We need a small benchtop pipetting robot: a gantry that carries an eight-channel head over a deck. Our dealers lose sales to labs that still fill plates by hand and can't pay for a full workstation. I expect about 150 a year. Dealers install and service it, so the pipetting head must come off without tools, and seals and nozzles must be replaceable singly. List price is about €20,000 and the dealer keeps a third, so keep it under €6,500 to build, without big tooling bills.

It takes eight of our existing nests at once. Each is 150 mm wide and 105 deep, holds a standard microplate (wells 9 mm apart) or a tip rack, and sits on two 6 mm pins, 80 apart and 18 high, on its middle line. Well floors are at least 45 mm above the deck, and tip rims 140. Tips are the 1,000 µL kind, 95 mm long; a full set weighs 50 g. It must draw 1,000 µL per channel within 1%. Pressing on eight tips takes 150 N, and pushing off a stubborn one up to 40 N. Used tips drop into a bin 60 mm past the deck's right edge. Tips must land within 0.5 mm of the well's centre, and the full sideways travel may take 2.5 s. Keep front and sides open for loading by hand.

Bench space is 1,000 wide, 550 deep and 650 high, moving parts included, and two people must lift it, so 32 kg. It runs from an outside 24 V, 120 W supply, listens to a computer over RS-232, and needs a stop-button loop. It lives in lab air and gets wiped with 70% alcohol. In-house we have lathes, mills, printers and a sheet metal shop with welding; nearby are foundries, moulders, extruders, gear cutters, grinders, platers, painters and board assemblers.

## Design

**What the tips ask for**

The payload is 50 g, so it sizes nothing. Pressing on eight tips does: 150 N upward at the nozzles. At the front end of travel the nozzle row is 303 mm ahead of the beam's middle, so the beam is twisted by 150 × 0.303 = 45 N m. Pushing off all eight tips together would take 8 × 40 = 320 N, which is too much for a small plunger drive and must be split up.

**Eight nests on one bench**

One row of eight nests at 160 mm pitch is 1,280 wide, over the 1,000 allowed. Four rows of two would add two rows of 114 to the depth and come to about 700, over 550. Two rows of four fit a deck of 640 x 476. Sixteen 6 mm pins are pressed into a 6 mm aluminium plate, which lies on a frame of 40 x 40 profile.

**One beam at the rear**

A portal on two beams would be stiffer. Its second beam would close the front, and with a rail of 2.4 kg and a section of 2.6 kg it would take the estimated 29 kg to 34. So one beam stands on two posts behind the nests, and the arm overhangs forward. The bin sets its length: the beam runs 212 past the deck, and the nozzles reach 68 past it.

Twist decides the section. A slotted profile is open where the twist needs a closed path, so the beam is its own 40 x 40 extrusion with two closed chambers, 4.5 walls and ledges for rack and cable shelf. As a tube, J = 4 × 1,260² × 4.5 / 142 = 200,000 mm⁴. With the arm midway between the posts, half the torque over 300 mm turns it 0.0013 rad, which lifts the nozzles by 0.4 mm. The posts bend too: 22.7 N m over 266 mm, at I = 77,000 mm⁴, adds 0.3 mm. The same section in steel would weigh 5 kg more and miss the mass limit.

The arm rides on a single ball block on a rail 42 wide. Over that width 45 N m is a couple of 1.1 kN; over a 15 mm rail it would be 3 kN.

**Driving along the beam**

A belt needs a loop of over 1.6 m, with a wheel at each end and a motor hung beyond one post. A module 1 steel rack needs neither. The motor rides in the carriage, where a cable must go anyway. An 18-tooth pinion moves 56.5 mm a turn, and 0.7 N m at a radius of 9 mm gives 78 N. The moving mass is about 8.7 kg, so 4 m/s² takes 35 N. At 400 mm/s the 692 mm of travel takes 1.7 s, and about 0.1 more for starting and stopping.

The mesh has no adjustment. Rack seat and dowel holes are machined in one set-up of the beam, the rail lies against a shoulder of its bed, and a land of the drive block lies against the ball block. The cut teeth leave 0.1 mm of backlash, so every place is approached from the left.

**Arm and column**

The arm's backbone is a 12 mm aluminium spine, 67 deep, on edge. At 150 N and a lever of 273 mm it bends 0.05 mm. A 6 mm belt with a 20-tooth pulley moves the column over 236 mm. Its 0.25 N m gives 39 N, against 13 N for 3.2 kg at 4 m/s². This belt is short, and slots in the motor plate tension it.

A vertical ram rising through the arm would need its 110 mm of stroke above the 560 mm roof: 670, over the limit. So the column stays at one height and the pipette runs up and down beside it. Travel is 110 mm. With a tip pushed to the top of its cone, its end clears the racks by 8 mm at the top, and comes down to 38 above the deck.

The pipette passes 2 mm beside the arm. With a motor cap of 18 mm, just enough for the encoder, its top would sink 25 mm below the arm's lower edge, and could shear a finger as it rises again at full force. So the cap is 46 high: its top stays 3 mm above that edge at the bottom of the travel, and 4 under the roof at the top.

The drive is a Tr8x2 screw. At 0.18 N m and 36% efficiency it gives 2π × 0.18 × 0.36 / 0.002 = 200 N. An efficiency under 50% also means that the load cannot turn it back, so there is no brake.

**Eight pistons, one plunger**

Volume goes with the square of piston diameter, so 1% is only 0.05 mm on 10. The pistons are therefore ground, to 9.95. They run through fixed O-rings and never touch their bores, which can then be plain drilled holes. A stroke of 12.9 mm draws 1,000 µL; the 16 mm before ejecting give 1,240, with room for air gap and blow-out.

The last 10 mm of the same stroke push off the tips, which saves a second motor. The collar's face is stepped by 0.7 mm, so it meets the tips in pairs: 80 N, plus about 35 of seal drag and 15 of springs, makes 130 N against the actuator's 150.

**A head that comes off by hand**

A 20 mm spigot enters the drive body, and a quarter turn hooks the push rod into a claw and brings a groove over a pin. One thumb screw with a cone point turns the head to its stop, draws it up and locks it. Each nozzle is a separate screwed cone with its own seal.

**Cables over three moving axes**

Each motor has its driver beside it on an RS-485 bus, so only power and one data pair cross each axis. They run in a chain of radius 16 along the beam, in a flat cable rolling at radius 9 in the arm, and in a 3 mm cable hanging to the pipette. A 1 A fuse guards that last thin cable. The connector box behind the left post holds the RS-232 converter and two switches in series, a relay and a transistor; opening the stop loop opens both.

**Making 150 a year**

The cost limit rules out mould tools. Complex covers (head shell, board case, cable duct, pinion guard) are printed in nylon, and large ones are bent from steel sheet and then painted. Only beam and posts need extrusion dies, which are simple and save long milling. Precise pieces are mostly milled from 6061, where possible with mating faces cut in one set-up. Guides, motors, drivers, couplings, bearings and the lead screw are catalogue parts.

**Assembly and service**

Base, posts and beam go up first, then rack, rail and cable shelf. The carriage is built on the bench with pinion and spine, and pushed against the ball block as it is screwed down. The Y drive follows, then the Z slide, cables and covers. The head is built separately: its pistons are tightened to their bar at the bottom of the stroke, where collars on the pillars centre it. For service the head comes off, and each cone unscrews with a screwdriver. The piston seals are eight loose O-rings under the seal plate; to reach them, neck, shell, piston bar and pillars come off first.

**Check against the brief**

- Eight nests, pins, open front and sides: met, at 160 x 114 pitch.
- Rims at 140, well floors at 45: met, with 8 and 6 mm to spare for fully seated tips.
- 1,000 µL: met, with 1,240 available. The 1% is to be tested.
- 150 N and 50 g: met by calculation, with 200 N at seating speed; full speed leaves about 130.
- Pushing off tips: 130 of 150 N by calculation. The margin is thin and rests on each pair letting go within 0.7 mm; to be tested.
- Bin at 60 mm: met, 68.
- Landing within 0.5 mm: to be tested. While tips are pressed on, the cones swing by some tenths.
- 2.5 s: 1.8 by calculation; to be tested.
- Bench space: met, 875 x 480 x 560 with all axes at their ends; 579 high after the change below.
- 32 kg: 29 estimated, to be weighed.
- 24 V, 120 W: the motors take 4 A at most by estimate, or 96 W; to be tested.
- RS-232, stop loop, head without tools, single seals and nozzles: met, though a piston seal means opening the head.
- Lab air and alcohol: to be tested on paint, dyed nylon and the uncoated steel of the guide rails.
- €6,500 and tooling: not costed. Printed covers, sheet metal and catalogue drives serve it; parts, labour and the two extrusion dies must be priced before release.

Three traps for fingers and hands stay. At the top of its travel the head bracket comes within 6 mm of the arm's underside, with no guard. It meets a broad flat there, and in the last 19 mm the driver slows to 10 mm/s and limits the force to about 40 N. That is a setting, and no substitute for a guard. The least gap that ISO 13854 gives for a finger is 25 mm, so this is missed by 19. Before release posts, column, hanging cable and motor cap must all grow by 19 mm, while the pipette's upper stop and home switch keep their height over the deck.

Still to be worked out for this are the cable's free length and its bends over the whole travel, and how far the longer column gives way at 150 N. 
At the rear end of the column's travel along the arm the head closes to 3 mm from the beam, and the column to 4 from the housing. The back nests are reached 46 mm before that, so the rear stop ring and its home switch must move 22 forward.

Nothing keeps a hand from under the nozzles, which press with 200 N. As front and sides must stay open, a light curtain or another safeguard has to be agreed with the buyer. The model that follows still has all three traps.

design.py (build123d, millimetres) builds the pieces and their assembly, and ends with product, the parts list, where each made piece names the folder of its shop programs. Its other words: bodies: what moves as one, the first standing still; joins: how the copies of a body hold; joints: a tree, each at 0 in the pose drawn; stops: copies that meet at the end of a range; couples: gears, screws, belts and cables; followers: pushed along until they touch; springs: their two ends; cables: drawn only; order: each copy with the way it comes from, and how far; show: about six seconds of the product at work; yearly: how many are made in a year; spec: the ratings, loads, sizes and flows of such a product; drives: what moves each axis; tools: tool points with their payload; unit: two parts of one bought reducer or screw. Part 1 of 4:

FILE: design.py
"""Benchtop gantry liquid handler: X along a rear beam, Y along the arm, Z beside the column, and an eight-channel plunger."""

import functools
import math
from dataclasses import dataclass

from build123d import *


X, Y, Z = Vector(1, 0, 0), Vector(0, 1, 0), Vector(0, 0, 1)
LOW = (Align.CENTER, Align.CENTER, Align.MIN)
HIGH = (Align.CENTER, Align.CENTER, Align.MAX)


class Origin:
    """A piece's own zero in the machine. Its sketch planes are dimensioned in the machine's stations, so that mating pieces share their sizes."""

    def __init__(self, x, y, z):
        self.at = Vector(x, y, z)
        self.place = Pos(self.at)

    def top(self, z):
        return Plane(Vector(0, 0, z) - self.at, X, Z)

    def side(self, x):
        return Plane(Vector(x, 0, 0) - self.at, Y, X)

    def front(self, y):
        return Plane(Vector(0, y, 0) - self.at, X, -Y)


@dataclass(eq=False)
class Screws:
    """A pattern of screws: where their heads bear, and the way that their shanks point."""
    norm: str
    d: float
    length: float
    way: Vector
    points: list

    @property
    def size(self):
        return f"{self.norm} M{self.d:g}x{self.length:g}"


@dataclass(frozen=True)
class Guide:
    """Catalogue sizes of a miniature profile rail and its ball block."""
    width: float
    height: float
    pitch: float
    rows: tuple
    screw: float
    block: tuple
    steel: float
    holes: tuple
    thread: float
    under: float


@dataclass(frozen=True)
class Coupling:
    """Catalogue sizes of a clamp coupling, with each clamp screw's distance from its end and from the axis, and the bore that it turns in."""
    d: float
    length: float
    hub: float
    screw: float
    offset: float
    room: float

    @property
    def screws(self):
        return (self.screw, self.length - self.screw)


def both(size):
    return (-size, size)


CAP, BUTTON, SUNK, WAFER = "ISO4762", "ISO7380", "ISO10642", "ultra-low-head screw"
PITCH = {2.5: 0.45, 3: 0.5, 4: 0.7, 5: 0.8, 6: 1.0, 8: 1.25}
CLEARANCE = {2.5: 2.9, 3: 3.4, 4: 4.5, 5: 5.5, 6: 6.6, 8: 9.0}
COUNTERBORE = {2.5: 5.0, 3: 6.5, 4: 8.0, 5: 9.5, 6: 11.0}
COUNTERSINK = {3: 6.8, 4: 9.1, 5: 11.3}
CLINCH_HOLE = 4.2
RELIEF = 1.1  # groove behind the thread of a stud
DOWEL, DOWEL_LENGTH, SHORT_DOWEL = 4, 16, 10
DOWEL_BORE, DOWEL_SLIP = DOWEL - 0.02, DOWEL + 0.02  # reamed for a press fit, and for a push fit
BEARING_SEAT, BEARING_PRESS = 16, 15.99  # bearings 625 and 688: H7 where the ring is retained or floats, N7 where it is pressed
LEAD_IN = 0.5
MGW15H = Guide(42, 9.5, 40, both(11.5), 4, (73.8, 60, 16), 57, (35, 45), 4.2, 3.4)
MGN15H = Guide(15, 10, 40, (0,), 3, (58.8, 32, 16), 43.4, (25, 25), 4, 4)
MGN12H = Guide(12, 8, 25, (0,), 3, (45.4, 27, 13), 32.4, (20, 20), 3.5, 3)
RAIL_SINK = 4.5
SENSOR = (23, 8, 7.4)
SENSOR_HOLE, SENSOR_EYE = 7, 7.5  # screw and sensing spot, either side of the middle
TIE_W, TIE_T, SADDLE_T = 2.5, 0.9, 2  # a cable tie, and the saddle that it draws its cable to

# Base
WIDTH, DEPTH = 640, 476
PROFILE, PROFILE_R, PROFILE_WALL = 40, 2.5, 4.5
SLOT, SLOT_LIP, SLOT_ROOM, SLOT_DEPTH, CORE = 8.2, 4, 16, 12, 6.8  # 40 x 40 frame profile with 8 mm slots and an M8 core
HALF, CORE_THREAD = PROFILE / 2, 16
PAD, PAD_R = (34, 70, 6), 3
PAD_Y = (77, DEPTH - 77)
FRAME_Z = PAD[2] + HALF
DECK_T = 6
DECK_Z = FRAME_Z + HALF + DECK_T
SIDE_X = WIDTH / 2 - HALF
END_Y = (HALF, DEPTH - HALF)
CUBE_CAP = 23.5
CUBE_BORE, CUBE_WALL = 21, 8
PIN_D, PIN_H = 6, 18
PIN_BORE = PIN_D - 0.02  # reamed; the pins are m6 dowels, pressed flush with the underside
PIN_PITCH, PIN_ROWS = 80, (117, 231)
PINS = [((k - 3.5) * PIN_PITCH, y) for y in PIN_ROWS for k in range(8)]

# Posts and beam
BEAM_Y = 344
POST_DEPTH, POST_RECESS, POST_RECESS_R, POST_RIM, POST_PORT = 32, 2, 5.5, 3, 10
POST_Y = (BEAM_Y - POST_DEPTH / 2, BEAM_Y + POST_DEPTH / 2)
FOOT_Y, FOOT_TOE, FOOT_ANKLE, FOOT_H = (302, 432), 13, 25, 32
POST_Z = (DECK_Z + FOOT_H, 350)
BEAM_X = (-WIDTH / 2, 532)
BEAM_Z = POST_Z[1] + HALF
BEAM_TOP, BEAM_BACK = BEAM_Z + HALF, BEAM_Y + HALF
LEDGE, LEDGE_T, LEDGE_Z = 10, 5, BEAM_Z - 4
BEAM_CAP_T, BEAM_WEB = 3, 14  # the beam is a closed section, against the twist of tip seating
BED_T, RAIL_X = 8, (-314, BEAM_X[1])
BED_SHOULDER = (4, 2)  # the rail is pushed against it
BED_SLOT = (DOWEL + 2, DOWEL + 0.04)  # the right dowel stands in a slot along the beam, and holds the bed across it only
BED_Y = (BEAM_Y - HALF, BEAM_Y + MGW15H.width / 2 + BED_SHOULDER[0])
RAIL_Z = BEAM_TOP + BED_T
X_RAIL_HOLES = [sum(RAIL_X) / 2 + (k - 10) * MGW15H.pitch for k in range(21)]
MODULE, PINION_TEETH, BACKLASH = 1, 18, 0.05  # in each of the pair; every place is approached from the left
RACK_X, RACK_FACE, RACK_H = (-294, 506), 8, 14
PITCH_Y = BEAM_BACK + RACK_H - MODULE
STOP = (25, 30, 23.5)
STOP_X = (BEAM_X[0] + STOP[0] / 2, BEAM_X[1] - STOP[0] / 2)
BUFFER_D, BUFFER_L, BUFFER_THREAD, BUFFER_Y, BUFFER_Z = 15, 15, 11.5, 385, 380
TARGET_Z = 383  # of the screw head that the X home sensor passes
SHELF_T, SHELF_X, SHELF_Y, SHELF_LIP, SHELF_R = 1.5, (BEAM_X[0], 540), (BEAM_BACK - 2, 430), 11, 3
TIE_X, TIE_RISE = (-200, -60, 80), 3.5  # cable ties on the shelf
CHAIN_Y, CHAIN_END, CHAIN_X, CHAIN_R = 412, (28, 16, 10), 150, 16
CHAIN_PIVOT, CHAIN_FLOOR, CHAIN_HOLES, CHAIN_TIE = 5, 11, (15, 24), 31  # from the mouth of an end bracket
BUS_D, BUS_RISE = 5, 7.6  # the four cores in the chain, and their height over an end bracket's foot
CHAIN_SWING, CHAIN_ROOM = 40, (18, 7)  # the steepest rise of the chain from its moving end, and the room for that in the drive block

# Connector box
SHEET, SHEET_R = 1, 1
BOX_X, BOX_Y, BOX_Z, BOX_FLANGE = (-320, -227), (POST_Y[1], 425), (148, 348), 16
FEED_X, FEED_D = -270, 12  # cable way from the box to the shelf
BOARD_T, BOARD_HOLE = 1.6, 3.2
MAIN_BOARD, MAIN_BOARD_HOLES, STANDOFF_H = (72, 110), [(x, y) for x in both(31) for y in both(51)], 8
MAIN_BOARD_AT = (-271, 248)
MAIN_PLUGS = {"supply": (-18, -46), "stop": (2, -47), "auxiliary": (17, -47), "switch": (-10, -14), "serial": (24, -33), "link": (24, -21), "bus": (0, 46)}  # on the board
ROCKER_AT, LINK_AT, SERIAL_AT = (-273, 224), (-257, 205), (-291, 205)
JACK_AT, STOP_AT, AUX_AT, BOND_AT = (-247, 174), (-278, 174), (-304, 174), (-312, 232)
ROCKER_CUT, LINK_CUT, SERIAL_CUT, SERIAL_HOLES = (19.2, 12.9), (18, 15), (19.4, 11), 12.5  # DE-9 panel cut-out
UNC_D, UNC_PITCH, JACK_POST, JACK_POST_THREADS, JACK_POST_HOLE = 2.84, 0.635, 4.75, (4, 5), 3.2  # D-sub jack posts, 4-40 UNC inside and on the stud

# X carriage, inside the housing
CARRIAGE_X = -213
PLATE_T = 22  # so thick that the motor's shaft ends in its hub of the coupling, clear of the spider
PLATE_Z = (RAIL_Z + MGW15H.block[2], RAIL_Z + MGW15H.block[2] + PLATE_T)
PLATE_X, PLATE_Y = (-242, -172), (BEAM_Y - 29.5, 423.5)
PINION_Y = PITCH_Y + MODULE * PINION_TEETH / 2
PINION_Z, PINION_FACE, PINION_COLLAR, PINION_SHAFT, PINION_L = LEDGE_Z - 1, 9.5, 10, 8, 40
DRIVE_X, DRIVE_Y, DRIVE_Z = (-252, -172), (375, 425), (376, PLATE_Z[0])
DRIVE_DATUM = (BEAM_Y + MGW15H.block[1] / 2, BEAM_TOP - 1)  # y and lower edge of the land that is pushed against the ball block: it squares the arm and fixes the mesh
PINION_JOURNAL = PINION_SHAFT + 0.005  # ground to k5 for the bearings 688
PINION_BEARING_Z = DRIVE_Z[0] + 2
X_SENSOR_AT = (DRIVE_X[0] + SENSOR[0] / 2, DRIVE_Y[0], TARGET_Z + 1)
GUARD_R, GUARD_WALL, GUARD_EAR = 13, 1.5, 3
X_COUPLING, Z_COUPLING = Coupling(20, 30, 10, 5, 6.5, 22), Coupling(16, 20, 6, 3, 5.3, 21)
X_COUPLING_Z, KEY_HOLE = PINION_Z + PINION_L - X_COUPLING.hub, 5
NEMA23, NEMA17, NEMA14 = (56.4, 47.14, 38.1), (42, 31, 22), (35.2, 26, 22)  # frame, hole square, pilot
X_MOTOR_L, SMALL_MOTOR_L, DRIVER_L = 56, 38, 14
BUS_IN, BUS_OUT, MOTOR_OUT, SENSOR_IN = (1, 1), (1, -1), (-1, 1), (-1, -1)  # end and side of the four sockets, the same on every driver
CABLE_SLOT, CABLE_SLOT_X, SENSOR_WAY = 10, -218, (-180.5, 377.5)

# Arm cover and carriage housing
ARM_X, ARM_HALF, ARM_Z = -218, 37.5, (443, 560)
HOOD_T = 1.5  # of roof and walls, by which a hand may push the arm along
ARM_LEFT, ARM_RIGHT = ARM_X - ARM_HALF, ARM_X + ARM_HALF
NOSE_Y, NOSE_BOW = 10, 7
TAIL_Y, TAIL_KNEE, TAIL_R, TAIL_Z = (383, 428), 513, 16, 476.5
PLUG_AT, PLUG_HOLE, PLUG_D = (364, 539), 20, 23
HOUSING_X, HOUSING_Y = (-253, -171), (312, 426)
HOUSING_Z, SKIRT_Z, SEAM_X = PLATE_Z[0] + 0.5, 362, -212
SHOULDER_Z, COVER_SCREW_Z = 457, 481.5
HOUSING_SILL = (438, ARM_Z[0] - 1)  # top of each half's front wall under the arm; the loop duct passes over the left one

# Y axis, inside the arm
SPINE_X = (ARM_LEFT + HOOD_T, -242)
SPINE_T = SPINE_X[1] - SPINE_X[0]
SPINE_Y, SPINE_Z = (14, PLATE_Y[1]), (ARM_Z[0], 510)  # flush with the cover's edge, so that the head bracket rises under a broad flat
Y_RAIL, Y_RAIL_Z = (18, 328), 472
Y_RAIL_HOLES = [sum(Y_RAIL) / 2 + (k - 3.5) * MGN15H.pitch for k in range(8)]
Y_RAIL_STOP = 3  # two dowels stand out so far, and the rail lies on them
BRACKET_T = 6
BELT_X, BELT_Z, BELT_W, BELT_T, PULLEY_R = -248, 536, 6, 0.7, 6.1  # GT2, 20 teeth
BELT_PITCH, BELT_TEETH, BELT_GROOVE = 2, 20, (1.2, 0.8)
IDLER_Y, PULLEY_Y = 27, 362
Y_BLOCK = 240
LUG_X, LUG_Y, LUG_W = -240, (230, 254), 12.5
RING_D, RING_L, RING_Z, RING_Y = 10, 8, 499, (42, 312)
POST_UNDER = SPINE_Z[1] + SENSOR[2] + 3.2  # of the belt post, whose screw head passes 1 above the home sensor
TRAY_X, TRAY_Z, TRAY_LIP = (SPINE_X[1], -229), 536, 6.5  # the flat cable rolls in this tray
TRAY_LEGS = [(RING_Y[0] - 5.5, RING_Y[0] + 3), (RING_Y[1] - 3, RING_Y[1] + 5.5)]
FLAT_X, FLAT_CLIP, FLAT_CLIP_Y = -236, (10, 8, 2.5), 302

# Y carriage and column
SLIDE_X, SLIDE_Y, SLIDE_Z = (SPINE_X[1] + MGN15H.block[2], -192), (197, 272), (450, 496)
SLIDE_LEDGE = (2, Y_RAIL_Z + MGN15H.block[1] / 2)  # reach and underside of the ledge that rests on the ball block
MAST_T, MAST_X, MAST_Z, MAST_SHELF = 1.5, (-226, -216), (457, 544.5, 554.5), 12  # carries the flat cable's moving end
SCREW_X, SCREW_Y, SCREW_D, LEAD = -206, 240, 8, 2  # Tr8x2; its motor runs 3 from the cover's right wall
Z_MOTOR_Z = SLIDE_Z[1] + 5
Z_COUPLING_Z = Z_MOTOR_Z - 29
Z_PLATE_T = 6
COLUMN_X, COLUMN_Y, COLUMN_Z, COLUMN_BOW = (-220, -185), (193, 255), (263, 449), 2.5
Z_RAIL, Z_RAIL_Y, Z_BLOCK = (289, 449), 211, 418.5
Z_RAIL_HOLES = [sum(Z_RAIL) / 2 + (k - 3) * MGN12H.pitch for k in range(7)]
Z_FOOT_Z, BUMPER_T = (COLUMN_Z[0] + 1, Z_RAIL[0]), 3
Z_PLATE_Y, Z_SHOULDER = (COLUMN_Y[0] + 5, COLUMN_Y[1] - 2), (4, 2)  # the rail is pushed against the shoulder
RIB_X, RIB_T, RIB_LUG, RIB_ROOT = COLUMN_X[0] + 2, 5.5, 4, 4.5  # the rib takes the moment of tip seating up into the Y carriage
BUMPER_AT, LEAD_NOTCH, LEAD_NOTCH_X = (-211, 205), (10, 7), -197
WEB_X = (SLIDE_X[1] - MGN12H.block[2] - 9, SLIDE_X[1] - MGN12H.block[2])
Z_CARRIAGE_Y = (Z_PLATE_Y[0] - 1.5, Z_PLATE_Y[1] - RIB_T - 1)
TONGUE_Y, TONGUE_Z, WEB_TOP = (227, 234), (396, 431), 441
NUT_FLANGE, NUT_FLATS, NUT_HOLES = 3.5, 12, 8

# The pipette's cable leaves its duct slanting down, and hangs in one upright plane under the arm's edge
LOOP_D, LOOP_Y, LOOP_SLANT = 3, 252, math.radians(40)
LOOP_AIM, LOOP_BEND = Vector(-math.sin(LOOP_SLANT), 0, -math.cos(LOOP_SLANT)), 3 * LOOP_D  # the radius of its fixed bends
DUCT_BORE, DUCT_WALL, DUCT_PAD = 4, 1.2, 2
DUCT_X, DUCT_Y, DUCT_Z = -224.5, 281, (SLIDE_Z[0] - DUCT_BORE / 2 - DUCT_WALL - 0.5, 459)
DUCT_MOUTH = Vector(DUCT_X, LOOP_Y, DUCT_Z[0]) + LOOP_AIM * (LOOP_BEND + 1)
FUSE_D, FUSE_L, FUSE_WAIST, FUSE_Z = 10, 40, (9, 10), 501  # in-line holder, and the waist by which it is clipped

# Pipette
HEAD_X, HEAD_Y = -275.5, 224
BODY, BODY_Z = (36, 38), (394, 470)
BODY_BORE = 16.5
BODY_X = (HEAD_X - BODY[0] / 2, HEAD_X + BODY[0] / 2)
BODY_Y = (HEAD_Y - BODY[1] / 2, HEAD_Y + BODY[1] / 2)
WINDOW, WINDOW_Z = (42, 4), 438
HOLDER_T, HOLDER_LIP, LIP_HOLES = 7, 4, [(-255.5, sum(TONGUE_Z) / 2 + k) for k in both(10)]
ACTUATOR_L, CAP_H, CAP_SLOT = 34, 46, 14  # so high that the cap's top never sinks below the arm's lower edge, where it could shear a finger
CASE, CASE_WALL, CASE_GAP = (13, 42, 122), 1.6, 2.5
CASE_LIFT = 1  # the head's neck turns under the case
HEAD_BOARD, HEAD_BOARD_HOLES = (37, 116), [(y, z) for y in both(13) for z in (-53, 0)]
HEAD_BOARD_NOTCH = (9, 10)  # for the actuator's leads
HEAD_PLUGS = {"bus": (HEAD_Y - LOOP_Y + 2 * LOOP_BEND, 50), "motor": (-7, 37), "encoder": (7, 37)}  # on the board
CASE_Z = BODY_Z[0] + CASE_LIFT + CASE[2] / 2
PLUG_X, CASE_TIE_Z, CHEEKS = BODY_X[0] - CASE_GAP - BOARD_T - 2, 511.5, (9, 10)  # the loop is tied to the case's back, over two flared cheeks
SHELL, SHELL_R, SHELL_Z = (28, 88), 8, (305, 367)
NECK = (26, BODY[1])
SPIGOT_D, SPIGOT_PLAY, SPIGOT_H = 20, 0.06, 18
LOCK_Z, LOCK_PIN_R, LOCK_FLOOR, LOCK_GROOVE = 403, 8, 7.2, DOWEL + 0.6  # a pin in the body runs down a notch in the spigot, and a quarter turn along a groove to its end
LOCK_RAMP, LOCK_END = (4.5, 1.2), 0.25  # run and rise of the groove's lead-in, which lifts a head that is not quite home; the groove ends so much short, to stop it square
THUMB_L, THUMB_POINT, THUMB_SEAT = 12, 1.5, 3  # thumb screw, its cone point, and the depth of its seat in the spigot
THUMB_DRAW = (0.2, 0.3)  # the seat lies so far left of the screw and below it, so that the point turns the head to its stop, draws it up and holds it against ejecting
COLLAR_Z, NOZZLE_Z = 290, 278
CHANNELS = [(k - 3.5) * 9 for k in range(8)]  # ANSI/SLAS 4 microplate wells, 9 apart

# Inside the head
SHELL_WALL, SHELL_ROOF, SHELL_GAP = 1.6, 2, 0.3
STROKE, EJECT = 26, 10  # the first 16 displace 1240 uL: 1000 and the air gap and blow-out; the rest strips the tips
GUIDE_D, PISTON_PLAY, PISTON_L, PISTON_LEAD = 10, 0.05, 32.5, (0.4, 1.5)  # a lead-in of 15 degrees
BORE, GLAND, SEAL_CORD = 10.5, (12.5, 1.8), 1.5  # the piston never touches its bore; its fixed O-ring 10 x 1.5 is squeezed 15%, and takes silicone grease
PISTON_X, GAP_X = 5, 8.3
PISTONS_AT = [(PISTON_X * (-1) ** k, y) for k, y in enumerate(CHANNELS)]  # in two rows; pillars and screws stand in the gaps
GAPS = [(-GAP_X * (-1) ** k, y) for k, y in enumerate(CHANNELS)]
PILLARS_AT, PILLAR_D, PILLAR_PLAY, PILLAR_BORE, PILLAR_SOCKET = GAPS[2:6], 5, 0.04, 3.2, 3
BAR, BAR_KEY, BAR_NOTCH, BAR_WEB = (17, 80, 5), (6, 1), 6.5, 2.3
BAR_PILOT, PILOT_PLAY, PILOT_H, PILOT_NIP = 6, 0.06, 2.5, 0.04  # a collar on each pillar holds the seal plate down, and centres the bar at the bottom of its stroke
BAR_Z, SEAL_PLATE_T, SEAL_WASHER = SHELL_Z[1] - SHELL_ROOF - BAR[2], 3, (2.7, 6, 0.5)
BLOCK_Z, BORE_FLOOR, BOLT_Z, BOLT_ROOM = (294.5, BAR_Z - STROKE - SEAL_PLATE_T), BAR_Z - PISTON_L - STROKE - 0.5, 307, 6
PILLAR_L = SHELL_Z[1] - BLOCK_Z[1] + 2 * PILLAR_SOCKET
CONE, CONE_Z, CONE_NOSE, AIRWAY = (7.9, 7.3), (289.5, 282.3), 5.7, 1.5  # cones of 1 in 12 for 1000 uL tips
CONE_STUD, CONE_THREAD, CONE_GLAND, CONE_CORD = (4, 5), (6.2, 7.5), (6.5, 0.8), 1  # depths of thread and drilled hole; O-ring 4 x 1, squeezed 20%
COLLAR_WALL, COLLAR_FLOOR, STRIP_W, STRIP_STEP = 1.5, 4, 14, 0.7  # the collar meets the tips two at a time, the outer pair first
EJECTORS_AT, EJECTOR_D, EJECTOR_HEAD, EJECTOR_STUD = [(4.5 * s, 37 * s) for s in both(1)], 4, (6, 2), (3, COLLAR_FLOOR)
EJECTOR_SEAT, EJECTOR_TOP, DRIVER_SLOT = COLLAR_Z + COLLAR_FLOOR, BAR_Z - STROKE + EJECT, (1, 0.8)
SPRING_D, SPRING_WIRE, SPRING_FREE, SPRING_L, SPRING_POCKET = 5.6, 0.6, 36, 30, 6.5
SPRING_Z = EJECTOR_TOP - EJECTOR_HEAD[1] - SPRING_L
BUSH, PUSH_PLAY = (8, 11, 20), 0.04  # the bush above and the seal plate below keep the bar level
TEE_LIP, TEE_ROOM, TEE_HEAD, TEE_NECK = 1.4, 1.6, 1.5, 1.85  # heights in the claw's T-slot, and of the head that it holds
CLAW_D, CLAW_BORE, CLAW_TEE = 10, 10.5, (4, 7)  # widths of slot and undercut
HAMMER_FLATS, KEY_FLATS = CLAW_TEE[0] - 0.5, BAR_KEY[0] - 0.05
CLAW_Z, CLAW_H, ROD_STUD = 415, 10, (419, 429)
PUSH_Z = BAR_Z + BAR[2] - BAR_KEY[1]
PUSH_L = CLAW_Z + TEE_LIP + TEE_ROOM - PUSH_Z

# Travel of each axis from where it stands, between its buffers
X_RANGE = [BEAM_X[0] + STOP[0] + BUFFER_L - DRIVE_X[0], BEAM_X[1] - STOP[0] - BUFFER_L - DRIVE_X[1]]
Y_RANGE = [RING_Y[0] + RING_D / 2 - LUG_Y[0], RING_Y[1] - RING_D / 2 - LUG_Y[1]]
Z_RANGE = [Z_FOOT_Z[1] + BUMPER_T - TONGUE_Z[0], SLIDE_Z[0] - BUMPER_T - WEB_TOP]  # lifts a tip of 95 clear of its rack

# The chain's moving end pivots, level with the middle of the loop: the chain leaves it rising, and arches over one way only. Its length is what that takes at the right end of X
CHAIN_RISE = math.radians(CHAIN_SWING)
CHAIN_LOOP = DRIVE_X[1] - CHAIN_PIVOT + (X_RANGE[1] + CHAIN_R * (1 / math.sin(CHAIN_RISE) + 1 / math.tan(CHAIN_RISE) + CHAIN_RISE)) / 2

# Each home sensor sees steel from 3 or 4 before the buffer, and nothing runs onto it
X_TARGET_X = X_SENSOR_AT[0] - SENSOR_EYE + X_RANGE[0]
Y_SENSOR_Y = sum(LUG_Y) / 2 + Y_RANGE[1] + SENSOR_EYE
Z_SENSOR_AT = (-205.5, 229.5)
Z_TARGET_AT = (Z_SENSOR_AT[0] - SENSOR[0] / 2 - 3.5, sum(TONGUE_Y) / 2, TONGUE_Z[1] + 8)

# Where each piece has its zero
DECK = Origin(0, DEPTH / 2, DECK_Z)
POST_FOOT = Origin(SIDE_X, BEAM_Y, DECK_Z)
POST = Origin(-SIDE_X, BEAM_Y, POST_Z[0])
BEAM = Origin(0, BEAM_Y, BEAM_Z)
BED = Origin(sum(RAIL_X) / 2, BEAM_Y, RAIL_Z)
RACK = Origin(CARRIAGE_X, PITCH_Y, LEDGE_Z)
END_BLOCK = Origin(STOP_X[0], BEAM_BACK, LEDGE_Z)
SHELF = Origin(0, BEAM_BACK, POST_Z[1] - SHELF_T)
BOX = Origin(sum(BOX_X) / 2, BOX_Y[0], BOX_Z[0])
PLATE = Origin(CARRIAGE_X, PINION_Y, PLATE_Z[0])
SPINE = Origin(SPINE_X[1], SPINE_Y[0], Y_RAIL_Z)
MOTOR_PLATE = Origin(SPINE_X[1], PULLEY_Y, BELT_Z)
IDLER_PLATE = Origin(SPINE_X[1], IDLER_Y, BELT_Z)
ARM = Origin(ARM_X, NOSE_Y, ARM_Z[1])
TAIL = Origin(ARM_X, TAIL_Y[1], TAIL_Z)
HOUSING = Origin(SEAM_X, HOUSING_Y[1], HOUSING_Z)
TRAY = Origin(FLAT_X, sum(RING_Y) / 2, TRAY_Z)
SLIDE = Origin(SCREW_X, SCREW_Y, SLIDE_Z[1])
MAST = Origin(sum(MAST_X) / 2, SLIDE_Y[1], SLIDE_Z[1])
DUCT = Origin(DUCT_X, DUCT_Y, DUCT_Z[1])
BELT_POST = Origin(LUG_X, sum(LUG_Y) / 2, BELT_Z - PULLEY_R - BELT_T)
Z_PLATE = Origin(SLIDE_X[1], Z_RAIL_Y, Z_FOOT_Z[0])
Z_FOOT = Origin(SCREW_X, SCREW_Y, Z_FOOT_Z[1])
COLUMN = Origin(COLUMN_X[0], COLUMN_Y[1], COLUMN_Z[0])
Z_CARRIAGE = Origin(SCREW_X, SCREW_Y, TONGUE_Z[0])
HOLDER = Origin(BODY_X[1], TONGUE_Y[0], TONGUE_Z[0])
TAB = Origin(-244, TONGUE_Y[0] - HOLDER_T, 416)
DRIVE_BODY = Origin(HEAD_X, HEAD_Y, BODY_Z[0])
MOTOR_CAP = Origin(HEAD_X, HEAD_Y, BODY_Z[1] + ACTUATOR_L)
BOARD_CASE = Origin(BODY_X[0], HEAD_Y, CASE_Z)
HEAD = Origin(HEAD_X, HEAD_Y, SHELL_Z[0])
HEAD_NECK = Origin(HEAD_X, HEAD_Y, SHELL_Z[1])
BLOCK = Origin(HEAD_X, HEAD_Y, BLOCK_Z[0])
SEAL_PLATE = Origin(HEAD_X, HEAD_Y, BLOCK_Z[1])
PISTON_BAR = Origin(HEAD_X, HEAD_Y, BAR_Z)
PUSH_ROD = Origin(HEAD_X, HEAD_Y, PUSH_Z)


def square(u, v, size):
    return [(u + a, v + b) for a in both(size / 2) for b in both(size / 2)]


def in_head(places, z):
    return [(HEAD_X + x, HEAD_Y + y, z) for x, y in places]


# Screws and dowels of the frame
X_TARGET = Screws(BUTTON, 5, 6, -Y, [(X_TARGET_X, BEAM_BACK, TARGET_Z)])
CUBE_SCREWS = [Screws(BUTTON, 8, 20, way, points) for s in both(1) for way, points in (
    (-s * X, [(s * (SIDE_X - HALF + CUBE_WALL), y, FRAME_Z) for y in END_Y]),
    (-s * Y, [(x, DEPTH / 2 + s * (DEPTH / 2 - PROFILE + CUBE_WALL), FRAME_Z) for x in both(SIDE_X)]))]
DECK_END_X, DECK_SIDE_Y = (-250, 0, 250), (92, 252)
DECK_SCREWS = Screws(SUNK, 5, 16, -Z, [(x, y, DECK_Z) for y in END_Y for x in DECK_END_X] + [(x, y, DECK_Z) for x in both(SIDE_X) for y in DECK_SIDE_Y])
FOOT_SCREW_Y = (314, 377, 413)
FOOT_SCREWS = Screws(CAP, 5, 25, -Z, [(x, y, DECK_Z + 10) for x in both(SIDE_X) for y in FOOT_SCREW_Y])
PORTS_X = [x + k for x in both(SIDE_X) for k in both(POST_PORT)]
POST_SCREWS = Screws(CAP, 6, 40, Z, [(x, BEAM_Y, DECK_Z + 7) for x in PORTS_X])
BEAM_SCREWS = Screws(CAP, 6, 40, -Z, [(x, BEAM_Y, BEAM_TOP - SLOT_DEPTH - 0.5) for x in PORTS_X])
BED_SCREWS = Screws(SUNK, 5, 16, -Z, [(x + MGW15H.pitch / 2, BEAM_Y, RAIL_Z) for x in X_RAIL_HOLES[1::3]])
BED_DOWELS = [(X_RAIL_HOLES[k] + MGW15H.pitch / 2, BEAM_Y, BEAM_TOP) for k in (3, 15)]  # reamed in one set-up with the rack's seat; the bed's hole and slot are cut in one with its shoulder
X_RAIL_SCREWS = Screws(CAP, 4, 12, -Z, [(x, BEAM_Y + k, RAIL_Z + MGW15H.height - RAIL_SINK) for x in X_RAIL_HOLES for k in MGW15H.rows])
RACK_SCREWS = Screws(CAP, 3, 12, -Z, [(sum(RACK_X) / 2 + k * 95, BEAM_BACK + 7, LEDGE_Z + RACK_FACE) for k in range(-4, 5)])
STOP_SCREWS = Screws(CAP, 4, 30, -Y, [(x + k, BEAM_BACK + 25, LEDGE_Z + 6) for x in STOP_X for k in both(6)])
SHELF_SCREWS = Screws(BUTTON, 4, 6, Z, [(x, BEAM_BACK + LEDGE / 2, POST_Z[1] - SHELF_T) for x in range(-210, 520, 180)])
CHAIN_SCREWS = Screws(CAP, 3, 6, -Z, [(CHAIN_X - k, CHAIN_Y, POST_Z[1] + 2) for k in CHAIN_HOLES])
BOX_SCREWS = Screws(BUTTON, 4, 6, -Y, [(-SIDE_X, BOX_Y[0] + SHEET, z) for z in (168, 328)])
LID_SCREWS = [Screws(BUTTON, 3, 5, way, [(x, BOX_Y[0] + 10, z) for z in (158, 248, 338)]) for way, x in zip((X, -X), BOX_X)]
MAIN_BOARD_SCREWS = Screws(CAP, 3, 6, -Y, [(MAIN_BOARD_AT[0] + x, BOX_Y[0] + STANDOFF_H + BOARD_T, MAIN_BOARD_AT[1] + z) for x, z in MAIN_BOARD_HOLES])
JACK_POSTS = [(SERIAL_AT[0] + k, BOX_Y[1], SERIAL_AT[1]) for k in both(SERIAL_HOLES)]
BOND_SCREW = Screws(BUTTON, 3, 6, -Y, [(BOND_AT[0], BOX_Y[1], BOND_AT[1])])

# Screws and dowels of the arm; every thread that rides on an axis takes medium thread-locker
X_BLOCK_SCREWS = Screws(CAP, 4, 10, -Z, [(CARRIAGE_X + a, BEAM_Y + b, PLATE_Z[0] + 6.3) for a in both(MGW15H.holes[0] / 2) for b in both(MGW15H.holes[1] / 2)])
X_MOTOR_SCREWS = Screws(CAP, 4, 14, -Z, [(x, y, PLATE_Z[1] + 5) for x, y in square(CARRIAGE_X, PINION_Y, NEMA23[1])])
DRIVE_SCREWS = Screws(CAP, 5, 35, Z, [(CARRIAGE_X + k, PINION_Y, DRIVE_Z[0] + 13) for k in both(24)])
DRIVE_DOWELS = [(CARRIAGE_X + k, PINION_Y + 21, PLATE_Z[0] - DOWEL_LENGTH / 2) for k in both(13)]
SPINE_SCREWS = Screws(CAP, 5, 16, X, [(SPINE_X[1] - 4.5, y, sum(PLATE_Z) / 2) for y in (334, 397, 417.5)])
SPINE_DOWELS = [(SPINE_X[1] - DOWEL_LENGTH / 2, y, sum(PLATE_Z) / 2) for y in (348, 376)]
CHAIN_HEAD_SCREWS = Screws(CAP, 3, 8, Z, [(DRIVE_X[1] - k, CHAIN_Y, DRIVE_Z[0] - 2) for k in CHAIN_HOLES])
GUARD_SCREWS = Screws(BUTTON, 3, 8, Z, [(CARRIAGE_X + k, PINION_Y + 15, DRIVE_Z[0] - GUARD_EAR) for k in both(9)])
X_SENSOR_SCREW = Screws(CAP, 3, 10, Y, [Vector(X_SENSOR_AT) + (SENSOR_HOLE, 2.4 - SENSOR[2], 0)])
Y_RAIL_SCREWS = Screws(CAP, 3, 12, -X, [(SPINE_X[1] + MGN15H.height - RAIL_SINK, y, Y_RAIL_Z) for y in Y_RAIL_HOLES])
Y_RAIL_DOWELS = [(SPINE_X[1], y, Y_RAIL_Z - (MGN15H.width + DOWEL) / 2) for y in (Y_RAIL_HOLES[0], Y_RAIL_HOLES[-1])]
IDLER_PLATE_SCREWS = Screws(SUNK, 4, 14, -X, [(SPINE_X[1] + BRACKET_T, IDLER_Y, z) for z in (495, 505)])  # their cones hold the plate against the belt's pull
IDLER_SCREW = Screws(CAP, 4, 14, -X, [(SPINE_X[1] + BRACKET_T, IDLER_Y, BELT_Z)])
TENSION_SCREWS = Screws(CAP, 4, 14, -X, [(SPINE_X[1] + BRACKET_T + 0.8, y, RING_Z) for y in (329, 345)])
Y_MOTOR_SCREWS = Screws(CAP, 3, 10, X, [(SPINE_X[1], y, z) for y, z in square(PULLEY_Y, BELT_Z, NEMA17[1])])
RING_SCREWS = Screws(CAP, 3, 16, -X, [(SPINE_X[1] + SHEET + RING_L, y, RING_Z) for y in RING_Y])
Y_SENSOR_SCREW = Screws(CAP, 3, 10, -Z, [(BELT_X, Y_SENSOR_Y + SENSOR_HOLE, SPINE_Z[1] + SENSOR[2] - 2.4)])
ARM_LEFT_SCREWS = Screws(WAFER, 3, 6, X, [(ARM_LEFT, y, COVER_SCREW_Z) for y in (25, 120, 220, 321, 419)])  # the pipette passes 1.2 from their heads
ARM_RIGHT_SCREWS = Screws(BUTTON, 3, 4, -X, [(ARM_RIGHT, y, COVER_SCREW_Z) for y in (321, 419)])
HOUSING_LEFT_SCREW = Screws(BUTTON, 3, 6, X, [(HOUSING_X[0], 330, 436)])
HOUSING_RIGHT_SCREW = Screws(BUTTON, 3, 6, -X, [(HOUSING_X[1], 330, 424)])
HOUSING_REAR_SCREWS = Screws(BUTTON, 3, 6, -Y, [(SEAM_X + k, HOUSING_Y[1], 382) for k in both(17)])

# Screws of the column
Y_BLOCK_SCREWS = Screws(CAP, 3, 12, -X, [(SLIDE_X[0] + 8.5, y, z) for y, z in square(Y_BLOCK, Y_RAIL_Z, MGN15H.holes[0])])
RIB_SCREW = Screws(BUTTON, 4, 12, Z, [(-210, 263, SLIDE_Z[0] - RIB_LUG)])  # tightened first: it draws rib and shoulder up to the carriage, which squares Z
Z_PLATE_SCREWS = Screws(BUTTON, 4, 12, -X, [(SLIDE_X[1] + 3.5, y, z) for y in (206, 263) for z in (458, 478)])
Z_FOOT_SCREWS = Screws(SUNK, 4, 12, -X, [(SLIDE_X[1] + Z_PLATE_T, y, 277) for y in (206, 224)])
Z_RAIL_SCREWS = Screws(CAP, 3, 8, X, [(SLIDE_X[1] - MGN12H.height + RAIL_SINK, Z_RAIL_Y, z) for z in Z_RAIL_HOLES])
MOUNT_SCREWS = Screws(CAP, 4, 12, -Z, [(x, y, Z_MOTOR_Z) for x in (-219, -199) for y in (211, 266.5)])
Z_MOTOR_SCREWS = Screws(SUNK, 3, 8, Z, [(x, y, SLIDE_Z[1]) for x, y in square(SCREW_X, SCREW_Y, NEMA17[1])])
RETAINER_SCREWS = Screws(BUTTON, 3, 5, Z, [(SCREW_X + a, SCREW_Y + b, SLIDE_Z[0] - 0.5) for a, b in ((8.3, 6.4), (-10.5, 0))])
Z_SENSOR_SCREW = Screws(CAP, 3, 10, Z, [(Z_SENSOR_AT[0] + SENSOR_HOLE, Z_SENSOR_AT[1], SLIDE_Z[0] - SENSOR[2] + 2.4)])
BELT_POST_SCREWS = Screws(CAP, 3, 25, -Z, [(LUG_X + 7.5, sum(LUG_Y) / 2 + k, Z_MOTOR_Z + 20.5) for k in both(7)])
Y_TARGET = Screws(BUTTON, 4, 6, Z, [(BELT_X, sum(LUG_Y) / 2, POST_UNDER)])
BELT_CAP_SCREWS = Screws(BUTTON, 3, 8, -Z, [(LUG_X - 2.5, sum(LUG_Y) / 2 + k, BELT_Z - PULLEY_R + 3) for k in both(7)])
MAST_SCREWS = Screws(BUTTON, 3, 10, -Y, [(MAST.at.X, SLIDE_Y[1] + MAST_T + DUCT_PAD, z) for z in (469, 479)])
COLUMN_SCREWS = Screws(BUTTON, 3, 6, -X, [(COLUMN_X[1], y, 269) for y in (210, 238)])
COLUMN_TOP_SCREW = Screws(WAFER, 3, 6, -X, [(COLUMN_X[1], sum(COLUMN_Y) / 2, 445)])  # its head runs inside the arm's cover

# Screws of the pipette
Z_BLOCK_SCREWS = Screws(CAP, 3, 8, X, [(WEB_X[1] - 5, y, z) for y, z in square(Z_RAIL_Y, Z_BLOCK, MGN12H.holes[0])])
NUT_SCREWS = Screws(CAP, 3, 10, -Z, [(SCREW_X + k, SCREW_Y, TONGUE_Z[1] + NUT_FLANGE) for k in both(NUT_HOLES)])
Z_TARGET = Screws(CAP, 3, 12, -Z, [Z_TARGET_AT])  # its height sets the home point, and a nut locks it
HOLDER_SCREWS = Screws(CAP, 4, 10, Y, [(x, TONGUE_Y[0] - 3, z) for x, z in ((-244.5, 402), (-233, 413))])
BODY_SCREWS = Screws(CAP, 3, 10, -X, [(BODY_X[1] + 3.5, HEAD_Y + k, z) for k in both(14) for z in (402, 425)])
LIP_SCREW = Screws(CAP, 3, 8, Y, [(BODY_X[1] - 3.5, BODY_Y[0] - HOLDER_LIP, 413.5)])
TAB_SCREW = Screws(BUTTON, 3, 6, Y, [TAB.at - 1.5 * Y])
ACTUATOR_SCREWS = Screws(CAP, 3, 50, -Z, [(x, y, BODY_Z[1] + 44) for x, y in square(HEAD_X, HEAD_Y, NEMA14[1])])
CASE_SCREWS = Screws(SUNK, 3, 20, X, [(BODY_X[0] - CASE[0], HEAD_Y + y, CASE_Z + z) for y, z in HEAD_BOARD_HOLES])
BLOCK_SCREWS = Screws(CAP, 3, 70, Z, in_head(PILLARS_AT, BOLT_Z))  # through the steel pillars into the neck
SHELL_SCREWS = Screws(SUNK, 3, 8, Z, in_head([(-x, y) for x, y in PILLARS_AT[::3]], SHELL_Z[1] - SHELL_ROOF))
SEAL_SCREWS = Screws(CAP, 2.5, 8, -Z, in_head([at for at in GAPS if at not in PILLARS_AT], BAR_Z - STROKE + SEAL_WASHER[2]))
PISTON_SCREWS = Screws(CAP, 2.5, 8, -Z, in_head(PISTONS_AT, BAR_Z + BAR_WEB))  # tightened with each piston in its guide, and the bar down on the pillars' collars
ROD_SCREW = Screws(SUNK, 3, 10, Z, [PISTON_BAR.at])

# Two screws hold each driver on the back of its motor; the bus sockets face backward on X and Z, and forward on Y
X_MOTOR = Plane((CARRIAGE_X, PINION_Y, PLATE_Z[1]), Y, Z)
Y_MOTOR = Plane((SPINE_X[1] + BRACKET_T, PULLEY_Y, BELT_Z), -Y, X)
Z_MOTOR = Plane((SCREW_X, SCREW_Y, Z_MOTOR_Z), Y, Z)
MOTORS = ((X_MOTOR, X_MOTOR_L), (Y_MOTOR, SMALL_MOTOR_L), (Z_MOTOR, SMALL_MOTOR_L))
DRIVER_HOLES = [(k, k) for k in both(NEMA17[1] / 2)]
DRIVER_SCREWS = [Screws(CAP, 3, 14, -motor.z_dir, [motor.from_local_coords((x, y, length + 10)) for x, y in DRIVER_HOLES]) for motor, length in MOTORS]

# A key reaches each clamp screw of the two couplings through a hole in line with it
X_KEY_HOLES = [(CARRIAGE_X, PINION_Y + X_COUPLING.offset, X_COUPLING_Z + z) for z in X_COUPLING.screws]
Z_KEY_HOLES = [(SCREW_X - Z_COUPLING.offset, SCREW_Y, Z_COUPLING_Z + z) for z in Z_COUPLING.screws]

SCREWS = [*DRIVER_SCREWS, *CUBE_SCREWS, *LID_SCREWS, *(value for value in list(globals().values()) if isinstance(value, Screws))]


# Sketch shapes and hole features
def corners(points, closed=True):
    """The edges through (u, v) or (u, v, radius) corners."""
    spots, runs = [Vector(*p[:2]) for p in points], []
    for k, p in enumerate(points):
        if len(p) < 3:
            runs.append([spots[k]])
            continue
        a, b = (spots[k - 1] - spots[k]).normalized(), (spots[(k + 1) % len(spots)] - spots[k]).normalized()
        half = math.radians(a.get_angle(b)) / 2
        runs.append([spots[k] + a * (p[2] / math.tan(half)), spots[k] + (a + b).normalized() * (p[2] / math.sin(half) - p[2]), spots[k] + b * (p[2] / math.tan(half))])
    edges = []
    for run, after in zip(runs, runs[1:] + (runs[:1] if closed else [None])):
        if len(run) == 3:
            edges.append(Edge.make_three_point_arc(*run))
        if after and (after[0] - run[-1]).length > 1e-6:
            edges.append(Edge.make_line(run[-1], after[0]))
    return edges


def outline(points, mode=Mode.ADD):
    """A polygon whose corners may be rounded."""
    area = sum(a[0] * b[1] - a[1] * b[0] for a, b in zip(points, points[1:] + points[:1]))
    add(Face(Wire(corners(points if area > 0 else points[::-1]))), mode=mode)


def rectangle(u, v, radius=0, mode=Mode.ADD):
    """A rectangle between two pairs of stations."""
    outline([(u[i], v[j], radius)[:3 if radius else 2] for i, j in ((0, 0), (1, 0), (1, 1), (0, 1))], mode)


def folded(points, t):
    """The section of a bent strip, which lies left of the line through the points; a corner's third number is its inside radius."""
    spots = [Vector(*p[:2]) for p in points]
    left = [Z.cross(b - a).normalized() for a, b in zip(spots, spots[1:])]
    near, far = [points[0]], [tuple(spots[0] + left[0] * t)[:2]]
    for p, spot, a, b in zip(points[1:], spots[1:], left, left[1:]):
        turns_left = a.cross(b).Z > 0
        near.append((*p[:2], p[2] + t * turns_left))
        far.append((*tuple(spot + (a + b) * (t / (1 + a.dot(b))))[:2], p[2] + t * (not turns_left)))
    outline([*near, points[-1], tuple(spots[-1] + left[-1] * t)[:2], *far[::-1]])


def turned(points):
    """Revolves (diameter, z) corners about the piece's z axis."""
    with BuildSketch(Plane.XZ) as section:
        outline([(p[0] / 2, *p[1:]) for p in points])
    revolve(section.sketch, Axis.Z)


def facing(origin, points, way):
    return [Plane(Vector(p) - origin.at, z_dir=way).location for p in points]


def bore(origin, points, way, d, depth, point=False):
    with Locations(facing(origin, points, way)):
        Cylinder(d / 2, depth, align=LOW, mode=Mode.SUBTRACT)
        if point:
            with Locations((0, 0, depth)):
                Cone(d / 2, 0, d / 2 / math.tan(math.radians(59)), align=LOW, mode=Mode.SUBTRACT)


def countersink(origin, points, way, across):
    with Locations(facing(origin, points, way)):
        Cone(across / 2, 0, across / 2, align=LOW, mode=Mode.SUBTRACT)


def clear(origin, screws, grip, sunk=0):
    """Clearance holes, countersunk for such heads, or counterbored by so much."""
    bore(origin, screws.points, screws.way, CLEARANCE[screws.d], grip)
    if sunk:
        bore(origin, screws.points, -screws.way, COUNTERBORE[screws.d], sunk)
    if screws.norm == SUNK:
        countersink(origin, screws.points, screws.way, COUNTERSINK[screws.d])


def tap(origin, screws, through=0):
    """Tapped holes: through to so far past the tips, or blind, with two pitches of thread and two of drilled hole to spare."""
    pitch = PITCH[screws.d]
    bore(origin, screws.points, screws.way, screws.d, screws.length + (through or 2 * pitch))
    if not through:
        bore(origin, screws.points, screws.way, screws.d - pitch, screws.length + 4 * pitch, point=True)


def lead_in(origin, points, way, d):
    """The chamfer at the mouth of a seat."""
    with Locations(facing(origin, points, way)):
        Cone(d / 2 + LEAD_IN, d / 2, LEAD_IN, align=LOW, mode=Mode.SUBTRACT)


def seat_bore(origin, points, way, d, depth):
    bore(origin, points, way, d, depth)
    lead_in(origin, points, way, d)


def dowel_holes(origin, points, way, d, depth):
    """Blind reamed holes, drilled a little deeper."""
    bore(origin, points, way, d, depth)
    bore(origin, points, way, DOWEL - 0.2, depth + 1, point=True)


OWN = Origin(0, 0, 0)


# Base
SLOT_CORNERS = [(SLOT / 2, HALF), (SLOT / 2, HALF - SLOT_LIP), (SLOT_ROOM / 2, HALF - SLOT_LIP, 0.5), (SLOT_ROOM / 2, HALF - SLOT_DEPTH + 2.5, 0.5), (SLOT_ROOM / 2 - 2.5, HALF - SLOT_DEPTH, 0.5)]


def frame_section():
    """The frame profile: smooth on both sides, a slot above and below, a core and two chambers."""
    inner = HALF - PROFILE_WALL
    with BuildSketch() as section:
        RectangleRounded(PROFILE, PROFILE, PROFILE_R)
        Circle(CORE / 2, mode=Mode.SUBTRACT)
        for s in both(1):
            outline([(k * p[0], s * p[1], *p[2:]) for k in both(1) for p in SLOT_CORNERS[::k]], Mode.SUBTRACT)
            outline([(s * u, v, 1) for u, v in ((inner, inner), (11, inner), (11, 9), (7, 5), (7, -5), (11, -9), (11, -inner), (inner, -inner))], Mode.SUBTRACT)
    return section.sketch


def base_rail(length):
    with BuildPart() as part:
        extrude(Plane.YZ * frame_section(), amount=length / 2, both=True)
        for s in both(1):
            bore(OWN, [(s * length / 2, 0, 0)], -s * X, 8, CORE_THREAD)
    return part.part


def make_long_rail():
    return base_rail(WIDTH - 2 * PROFILE)


def make_side_rail():
    return base_rail(DEPTH - 2 * PROFILE)


def make_foot_pad():
    with BuildPart() as part:
        with BuildSketch():
            RectangleRounded(*PAD[:2], PAD_R)
        extrude(amount=PAD[2])
    return part.part


def make_deck():
    with BuildPart() as part:
        with BuildSketch():
            RectangleRounded(WIDTH, DEPTH, 2)
        extrude(amount=-DECK_T)
        clear(DECK, DECK_SCREWS, DECK_T)
        clear(DECK, FOOT_SCREWS, FOOT_SCREWS.length)
        bore(DECK, [(x, y, DECK_Z) for x, y in PINS], -Z, PIN_BORE, DECK_T)
    return part.part

# Posts and beam
def make_post_foot():
    toe, ankle, rim = DECK_Z + FOOT_TOE, DECK_Z + FOOT_ANKLE, POST_RIM
    with BuildPart() as part:
        with BuildSketch(POST_FOOT.side(SIDE_X)):
            outline([(FOOT_Y[0], DECK_Z), (FOOT_Y[1], DECK_Z), (FOOT_Y[1], toe, 3), (POST_Y[1], ankle, 6.5), (POST_Y[1], POST_Z[0]), (POST_Y[0], POST_Z[0]), (POST_Y[0], ankle, 6.5), (FOOT_Y[0], toe, 3)])
        extrude(amount=HALF, both=True)
        for s in both(1):
            with BuildSketch(POST_FOOT.side(SIDE_X + s * HALF)):
                outline([(FOOT_Y[0] + rim, DECK_Z + rim, 3.5), (FOOT_Y[1] - rim, DECK_Z + rim, 3.5), (FOOT_Y[1] - rim, toe - rim + 0.5, 3.5), (POST_Y[1] - rim, ankle - rim + 0.5, 9.5),
                         (POST_Y[1] - rim, POST_Z[0] + 1), (POST_Y[0] + rim, POST_Z[0] + 1), (POST_Y[0] + rim, ankle - rim + 1, 9.5), (FOOT_Y[0] + rim, toe - rim + 1, 3.5)])
            extrude(amount=-s * POST_RECESS, mode=Mode.SUBTRACT)
        clear(POST_FOOT, FOOT_SCREWS, FOOT_H, FOOT_H)
        clear(POST_FOOT, POST_SCREWS, FOOT_H, FOOT_H)
    return part.part


def post_section():
    with BuildSketch() as section:
        RectangleRounded(PROFILE, POST_DEPTH, 1)
        for s in both(1):
            rectangle(both(HALF - POST_RECESS - 3), (s * 6, s * (POST_DEPTH / 2 - PROFILE_WALL)), 1.5, Mode.SUBTRACT)
        with Locations([(x, 0) for x in both(POST_PORT)]):
            Circle(2.5, mode=Mode.SUBTRACT)
        RectangleRounded(7, 6, 1.5, mode=Mode.SUBTRACT)
    return section.sketch


POST_THREAD = 18


def make_post():
    height = POST_Z[1] - POST_Z[0]
    with BuildPart() as part:
        extrude(post_section(), amount=height)
        for s in both(1):  # the recess runs on from the foot, and ends under the beam
            with BuildSketch(Plane.YZ.offset(s * HALF)):
                rectangle(both(POST_DEPTH / 2 - POST_RIM), (-2 * POST_RECESS_R, height - POST_RIM), POST_RECESS_R)
            extrude(amount=-s * POST_RECESS, mode=Mode.SUBTRACT)
        for z, way in ((0, Z), (height, -Z)):
            bore(OWN, [(x, 0, z) for x in both(POST_PORT)], way, POST_SCREWS.d, POST_THREAD)
        tap(POST, BOX_SCREWS, through=0.5)
    return part.part


def beam_section():
    """Two closed chambers beside a web with a core, and a ledge each for the rack and the shelf."""
    inner = HALF - PROFILE_WALL
    with BuildSketch() as section:
        RectangleRounded(PROFILE, PROFILE, PROFILE_R)
        Circle(CORE / 2, mode=Mode.SUBTRACT)
        for s in both(1):
            rectangle((s * BEAM_WEB / 2, s * inner), both(inner), 1.5, Mode.SUBTRACT)
        for top in (LEDGE_Z - BEAM_Z, LEDGE_T - HALF):
            outline([(HALF - PROFILE_R, top), (HALF + LEDGE, top, 0.5), (HALF + LEDGE, top - LEDGE_T, 0.5), (HALF - PROFILE_R, top - LEDGE_T)])
    return section.sketch


def make_beam():
    with BuildPart() as part:
        extrude(Plane.YZ.offset(BEAM_X[0]) * beam_section(), amount=BEAM_X[1] - BEAM_X[0])
        clear(BEAM, BEAM_SCREWS, PROFILE, PROFILE)
        tap(BEAM, BED_SCREWS)
        tap(BEAM, RACK_SCREWS, through=2)
        tap(BEAM, SHELF_SCREWS, through=2)
        tap(BEAM, STOP_SCREWS, through=0.5)
        tap(BEAM, X_TARGET, through=0.5)
        dowel_holes(BEAM, BED_DOWELS, -Z, DOWEL_BORE, DOWEL_LENGTH - BED_T + 1.5)
        lead_in(BEAM, BED_DOWELS, -Z, DOWEL_BORE)
    return part.part


def make_rail_bed():
    (front, back), (wide, high) = BED_Y, BED_SHOULDER
    with BuildPart() as part:
        with BuildSketch(BED.side(RAIL_X[0])):
            outline([(front, BEAM_TOP), (back, BEAM_TOP), (back, RAIL_Z + high), (back - wide, RAIL_Z + high), (back - wide, RAIL_Z), (front, RAIL_Z)])
        extrude(amount=RAIL_X[1] - RAIL_X[0])
        clear(BED, BED_SCREWS, BED_T)
        tap(BED, X_RAIL_SCREWS, through=2)
        bore(BED, BED_DOWELS[:1], Z, DOWEL_SLIP, BED_T)
        with BuildSketch(BED.top(BEAM_TOP)):
            with Locations(BED_DOWELS[1][:2]):
                SlotOverall(*BED_SLOT)
        extrude(amount=BED_T, mode=Mode.SUBTRACT)
    return part.part


RACK_GAPS = range(math.ceil((RACK_X[0] + 2 - CARRIAGE_X) / (math.pi * MODULE)), math.floor((RACK_X[1] - 2 - CARRIAGE_X) / (math.pi * MODULE)) + 1)


def make_rack():
    pitch, slope = math.pi * MODULE, math.tan(math.radians(20))
    gap = pitch / 4 + BACKLASH / 2
    tip, root = gap + MODULE * slope, gap - 1.25 * MODULE * slope
    teeth = [(k * pitch + u, v) for k in RACK_GAPS for u, v in ((-tip, MODULE), (-root, -1.25 * MODULE), (root, -1.25 * MODULE), (tip, MODULE))]
    left, right = (x - CARRIAGE_X for x in RACK_X)
    with BuildPart() as part:
        with BuildSketch():
            outline([(left, MODULE), *teeth, (right, MODULE), (right, MODULE - RACK_H), (left, MODULE - RACK_H)])
        extrude(amount=RACK_FACE)
        clear(RACK, RACK_SCREWS, RACK_FACE)
    return part.part


def make_end_block():
    with BuildPart() as part:
        with BuildSketch(Plane.YZ):
            outline([(0, 0), (STOP[1], 0), (STOP[1], STOP[2], 2), (0, STOP[2])])
        extrude(amount=STOP[0] / 2, both=True)
        clear(END_BLOCK, STOP_SCREWS, STOP[1], STOP[1])
        bore(END_BLOCK, [(BEAM_X[0], BUFFER_Y, BUFFER_Z)], X, 4 - PITCH[4], STOP[0])
        for s in both(1):  # the buffer's thread, at either end
            bore(END_BLOCK, [(STOP_X[0] + s * STOP[0] / 2, BUFFER_Y, BUFFER_Z)], -s * X, 4, BUFFER_THREAD)
    return part.part


def make_chain_shelf():
    floor = POST_Z[1] - SHELF_T
    with BuildPart() as part:
        with BuildSketch(SHELF.side(SHELF_X[0])):
            folded([(SHELF_Y[0], floor), (SHELF_Y[1], floor, SHELF_T), (SHELF_Y[1], POST_Z[1] + SHELF_LIP)], SHELF_T)
        extrude(amount=SHELF_X[1] - SHELF_X[0])
        fillet(part.edges().filter_by(Axis.Y).group_by(Axis.Z)[-1] + part.edges().filter_by(Axis.Z).group_by(Axis.Y)[0], SHELF_R)
        clear(SHELF, SHELF_SCREWS, SHELF_T)
        bore(SHELF, CHAIN_SCREWS.points, -Z, CLINCH_HOLE, 5)
        bore(SHELF, [(FEED_X, CHAIN_Y, floor)], Z, FEED_D + 6, SHELF_T)
    return part.part


# Connector box
BEND = SHEET + SHEET_R


def make_box_tray():
    left, right = BOX_X[0] + SHEET, BOX_X[1] - SHEET
    back, flange = BOX_Y[1] - BEND, BOX_Y[0] + BOX_FLANGE
    with BuildPart() as part:
        with BuildSketch(BOX.side(left + BEND)):
            folded([(back, BOX_Z[1]), (BOX_Y[0], BOX_Z[1], SHEET_R), (BOX_Y[0], BOX_Z[0], SHEET_R), (back, BOX_Z[0])], SHEET)
        extrude(amount=right - left - 2 * BEND)
        with BuildSketch(BOX.top(BOX_Z[0] + BEND + 1)):
            folded([(left, flange), (left, BOX_Y[0], SHEET_R), (right, BOX_Y[0], SHEET_R), (right, flange)], SHEET)
        extrude(amount=BOX_Z[1] - BOX_Z[0] - 2 * BEND - 2)
        clear(BOX, BOX_SCREWS, SHEET)
        for screws in LID_SCREWS:
            bore(BOX, screws.points, screws.way, CLINCH_HOLE, 3)
        bore(BOX, MAIN_BOARD_SCREWS.points, -Y, CLINCH_HOLE, STANDOFF_H + BOARD_T)
        bore(BOX, [(FEED_X, CHAIN_Y, BOX_Z[1])], -Z, FEED_D, SHEET)
    return part.part


def make_box_lid():
    with BuildPart() as part:
        with BuildSketch(BOX.top(BOX_Z[0])):
            folded([(BOX_X[1], BOX_Y[0] + SHEET), (BOX_X[1], BOX_Y[1], SHEET_R), (BOX_X[0], BOX_Y[1], SHEET_R), (BOX_X[0], BOX_Y[0] + SHEET)], SHEET)
        extrude(amount=BOX_Z[1] - BOX_Z[0])
        with BuildSketch(BOX.front(BOX_Y[1])):
            for at, size in ((ROCKER_AT, ROCKER_CUT), (LINK_AT, LINK_CUT), (SERIAL_AT, SERIAL_CUT)):
                with Locations(at):
                    Rectangle(*size)
            for at, d in ((JACK_AT, 8.2), (STOP_AT, 12.2), (AUX_AT, 8.2)):
                with Locations(at):
                    Circle(d / 2)
        extrude(amount=SHEET, mode=Mode.SUBTRACT)
        bore(BOX, JACK_POSTS, -Y, JACK_POST_HOLE, SHEET)
        for screws in (*LID_SCREWS, BOND_SCREW):
            clear(BOX, screws, SHEET)
    return part.part


def circuit_board(size, holes, notch=None):
    with BuildPart() as part:
        with BuildSketch():
            Rectangle(*size)
            with Locations(holes):
                Circle(BOARD_HOLE / 2, mode=Mode.SUBTRACT)
            if notch:
                with Locations((0, size[1] / 2)):
                    SlotOverall(2 * notch[1], notch[0], rotation=90, mode=Mode.SUBTRACT)
        extrude(amount=BOARD_T)
    return part.part


def make_interface_board():
    return circuit_board(MAIN_BOARD, MAIN_BOARD_HOLES)


# X carriage
def make_carriage_plate():
    with BuildPart() as part:
        with BuildSketch(PLATE.top(PLATE_Z[0])):
            rectangle(PLATE_X, PLATE_Y, 1)
            with Locations((CABLE_SLOT_X, PLATE_Y[1])):
                SlotOverall(1.8 * CABLE_SLOT, CABLE_SLOT, rotation=90, mode=Mode.SUBTRACT)
        extrude(amount=PLATE_T)
        shaft = [(CARRIAGE_X, PINION_Y, PLATE_Z[1])]
        bore(PLATE, shaft, -Z, X_COUPLING.room, PLATE_T)
        bore(PLATE, X_KEY_HOLES, X, KEY_HOLE, PLATE_X[1] - CARRIAGE_X)
        seat_bore(PLATE, shaft, -Z, NEMA23[2] + 0.1, 2)
        bore(PLATE, [(*SENSOR_WAY, PLATE_Z[0])], Z, 6, PLATE_T)
        clear(PLATE, X_BLOCK_SCREWS, 7, PLATE_T)
        for screws in (X_MOTOR_SCREWS, DRIVE_SCREWS, SPINE_SCREWS, HOUSING_RIGHT_SCREW):
            tap(PLATE, screws)
        bore(PLATE, DRIVE_DOWELS, Z, DOWEL_BORE, DOWEL_LENGTH + PLATE_T)
        dowel_holes(PLATE, SPINE_DOWELS, X, DOWEL_BORE, DOWEL_LENGTH + 1)
        lead_in(PLATE, [Vector(p) + DOWEL_LENGTH / 2 * X for p in SPINE_DOWELS], X, DOWEL_BORE)
        lead_in(PLATE, [Vector(p) + DOWEL_LENGTH / 2 * Z for p in DRIVE_DOWELS], Z, DOWEL_BORE)
    return part.part
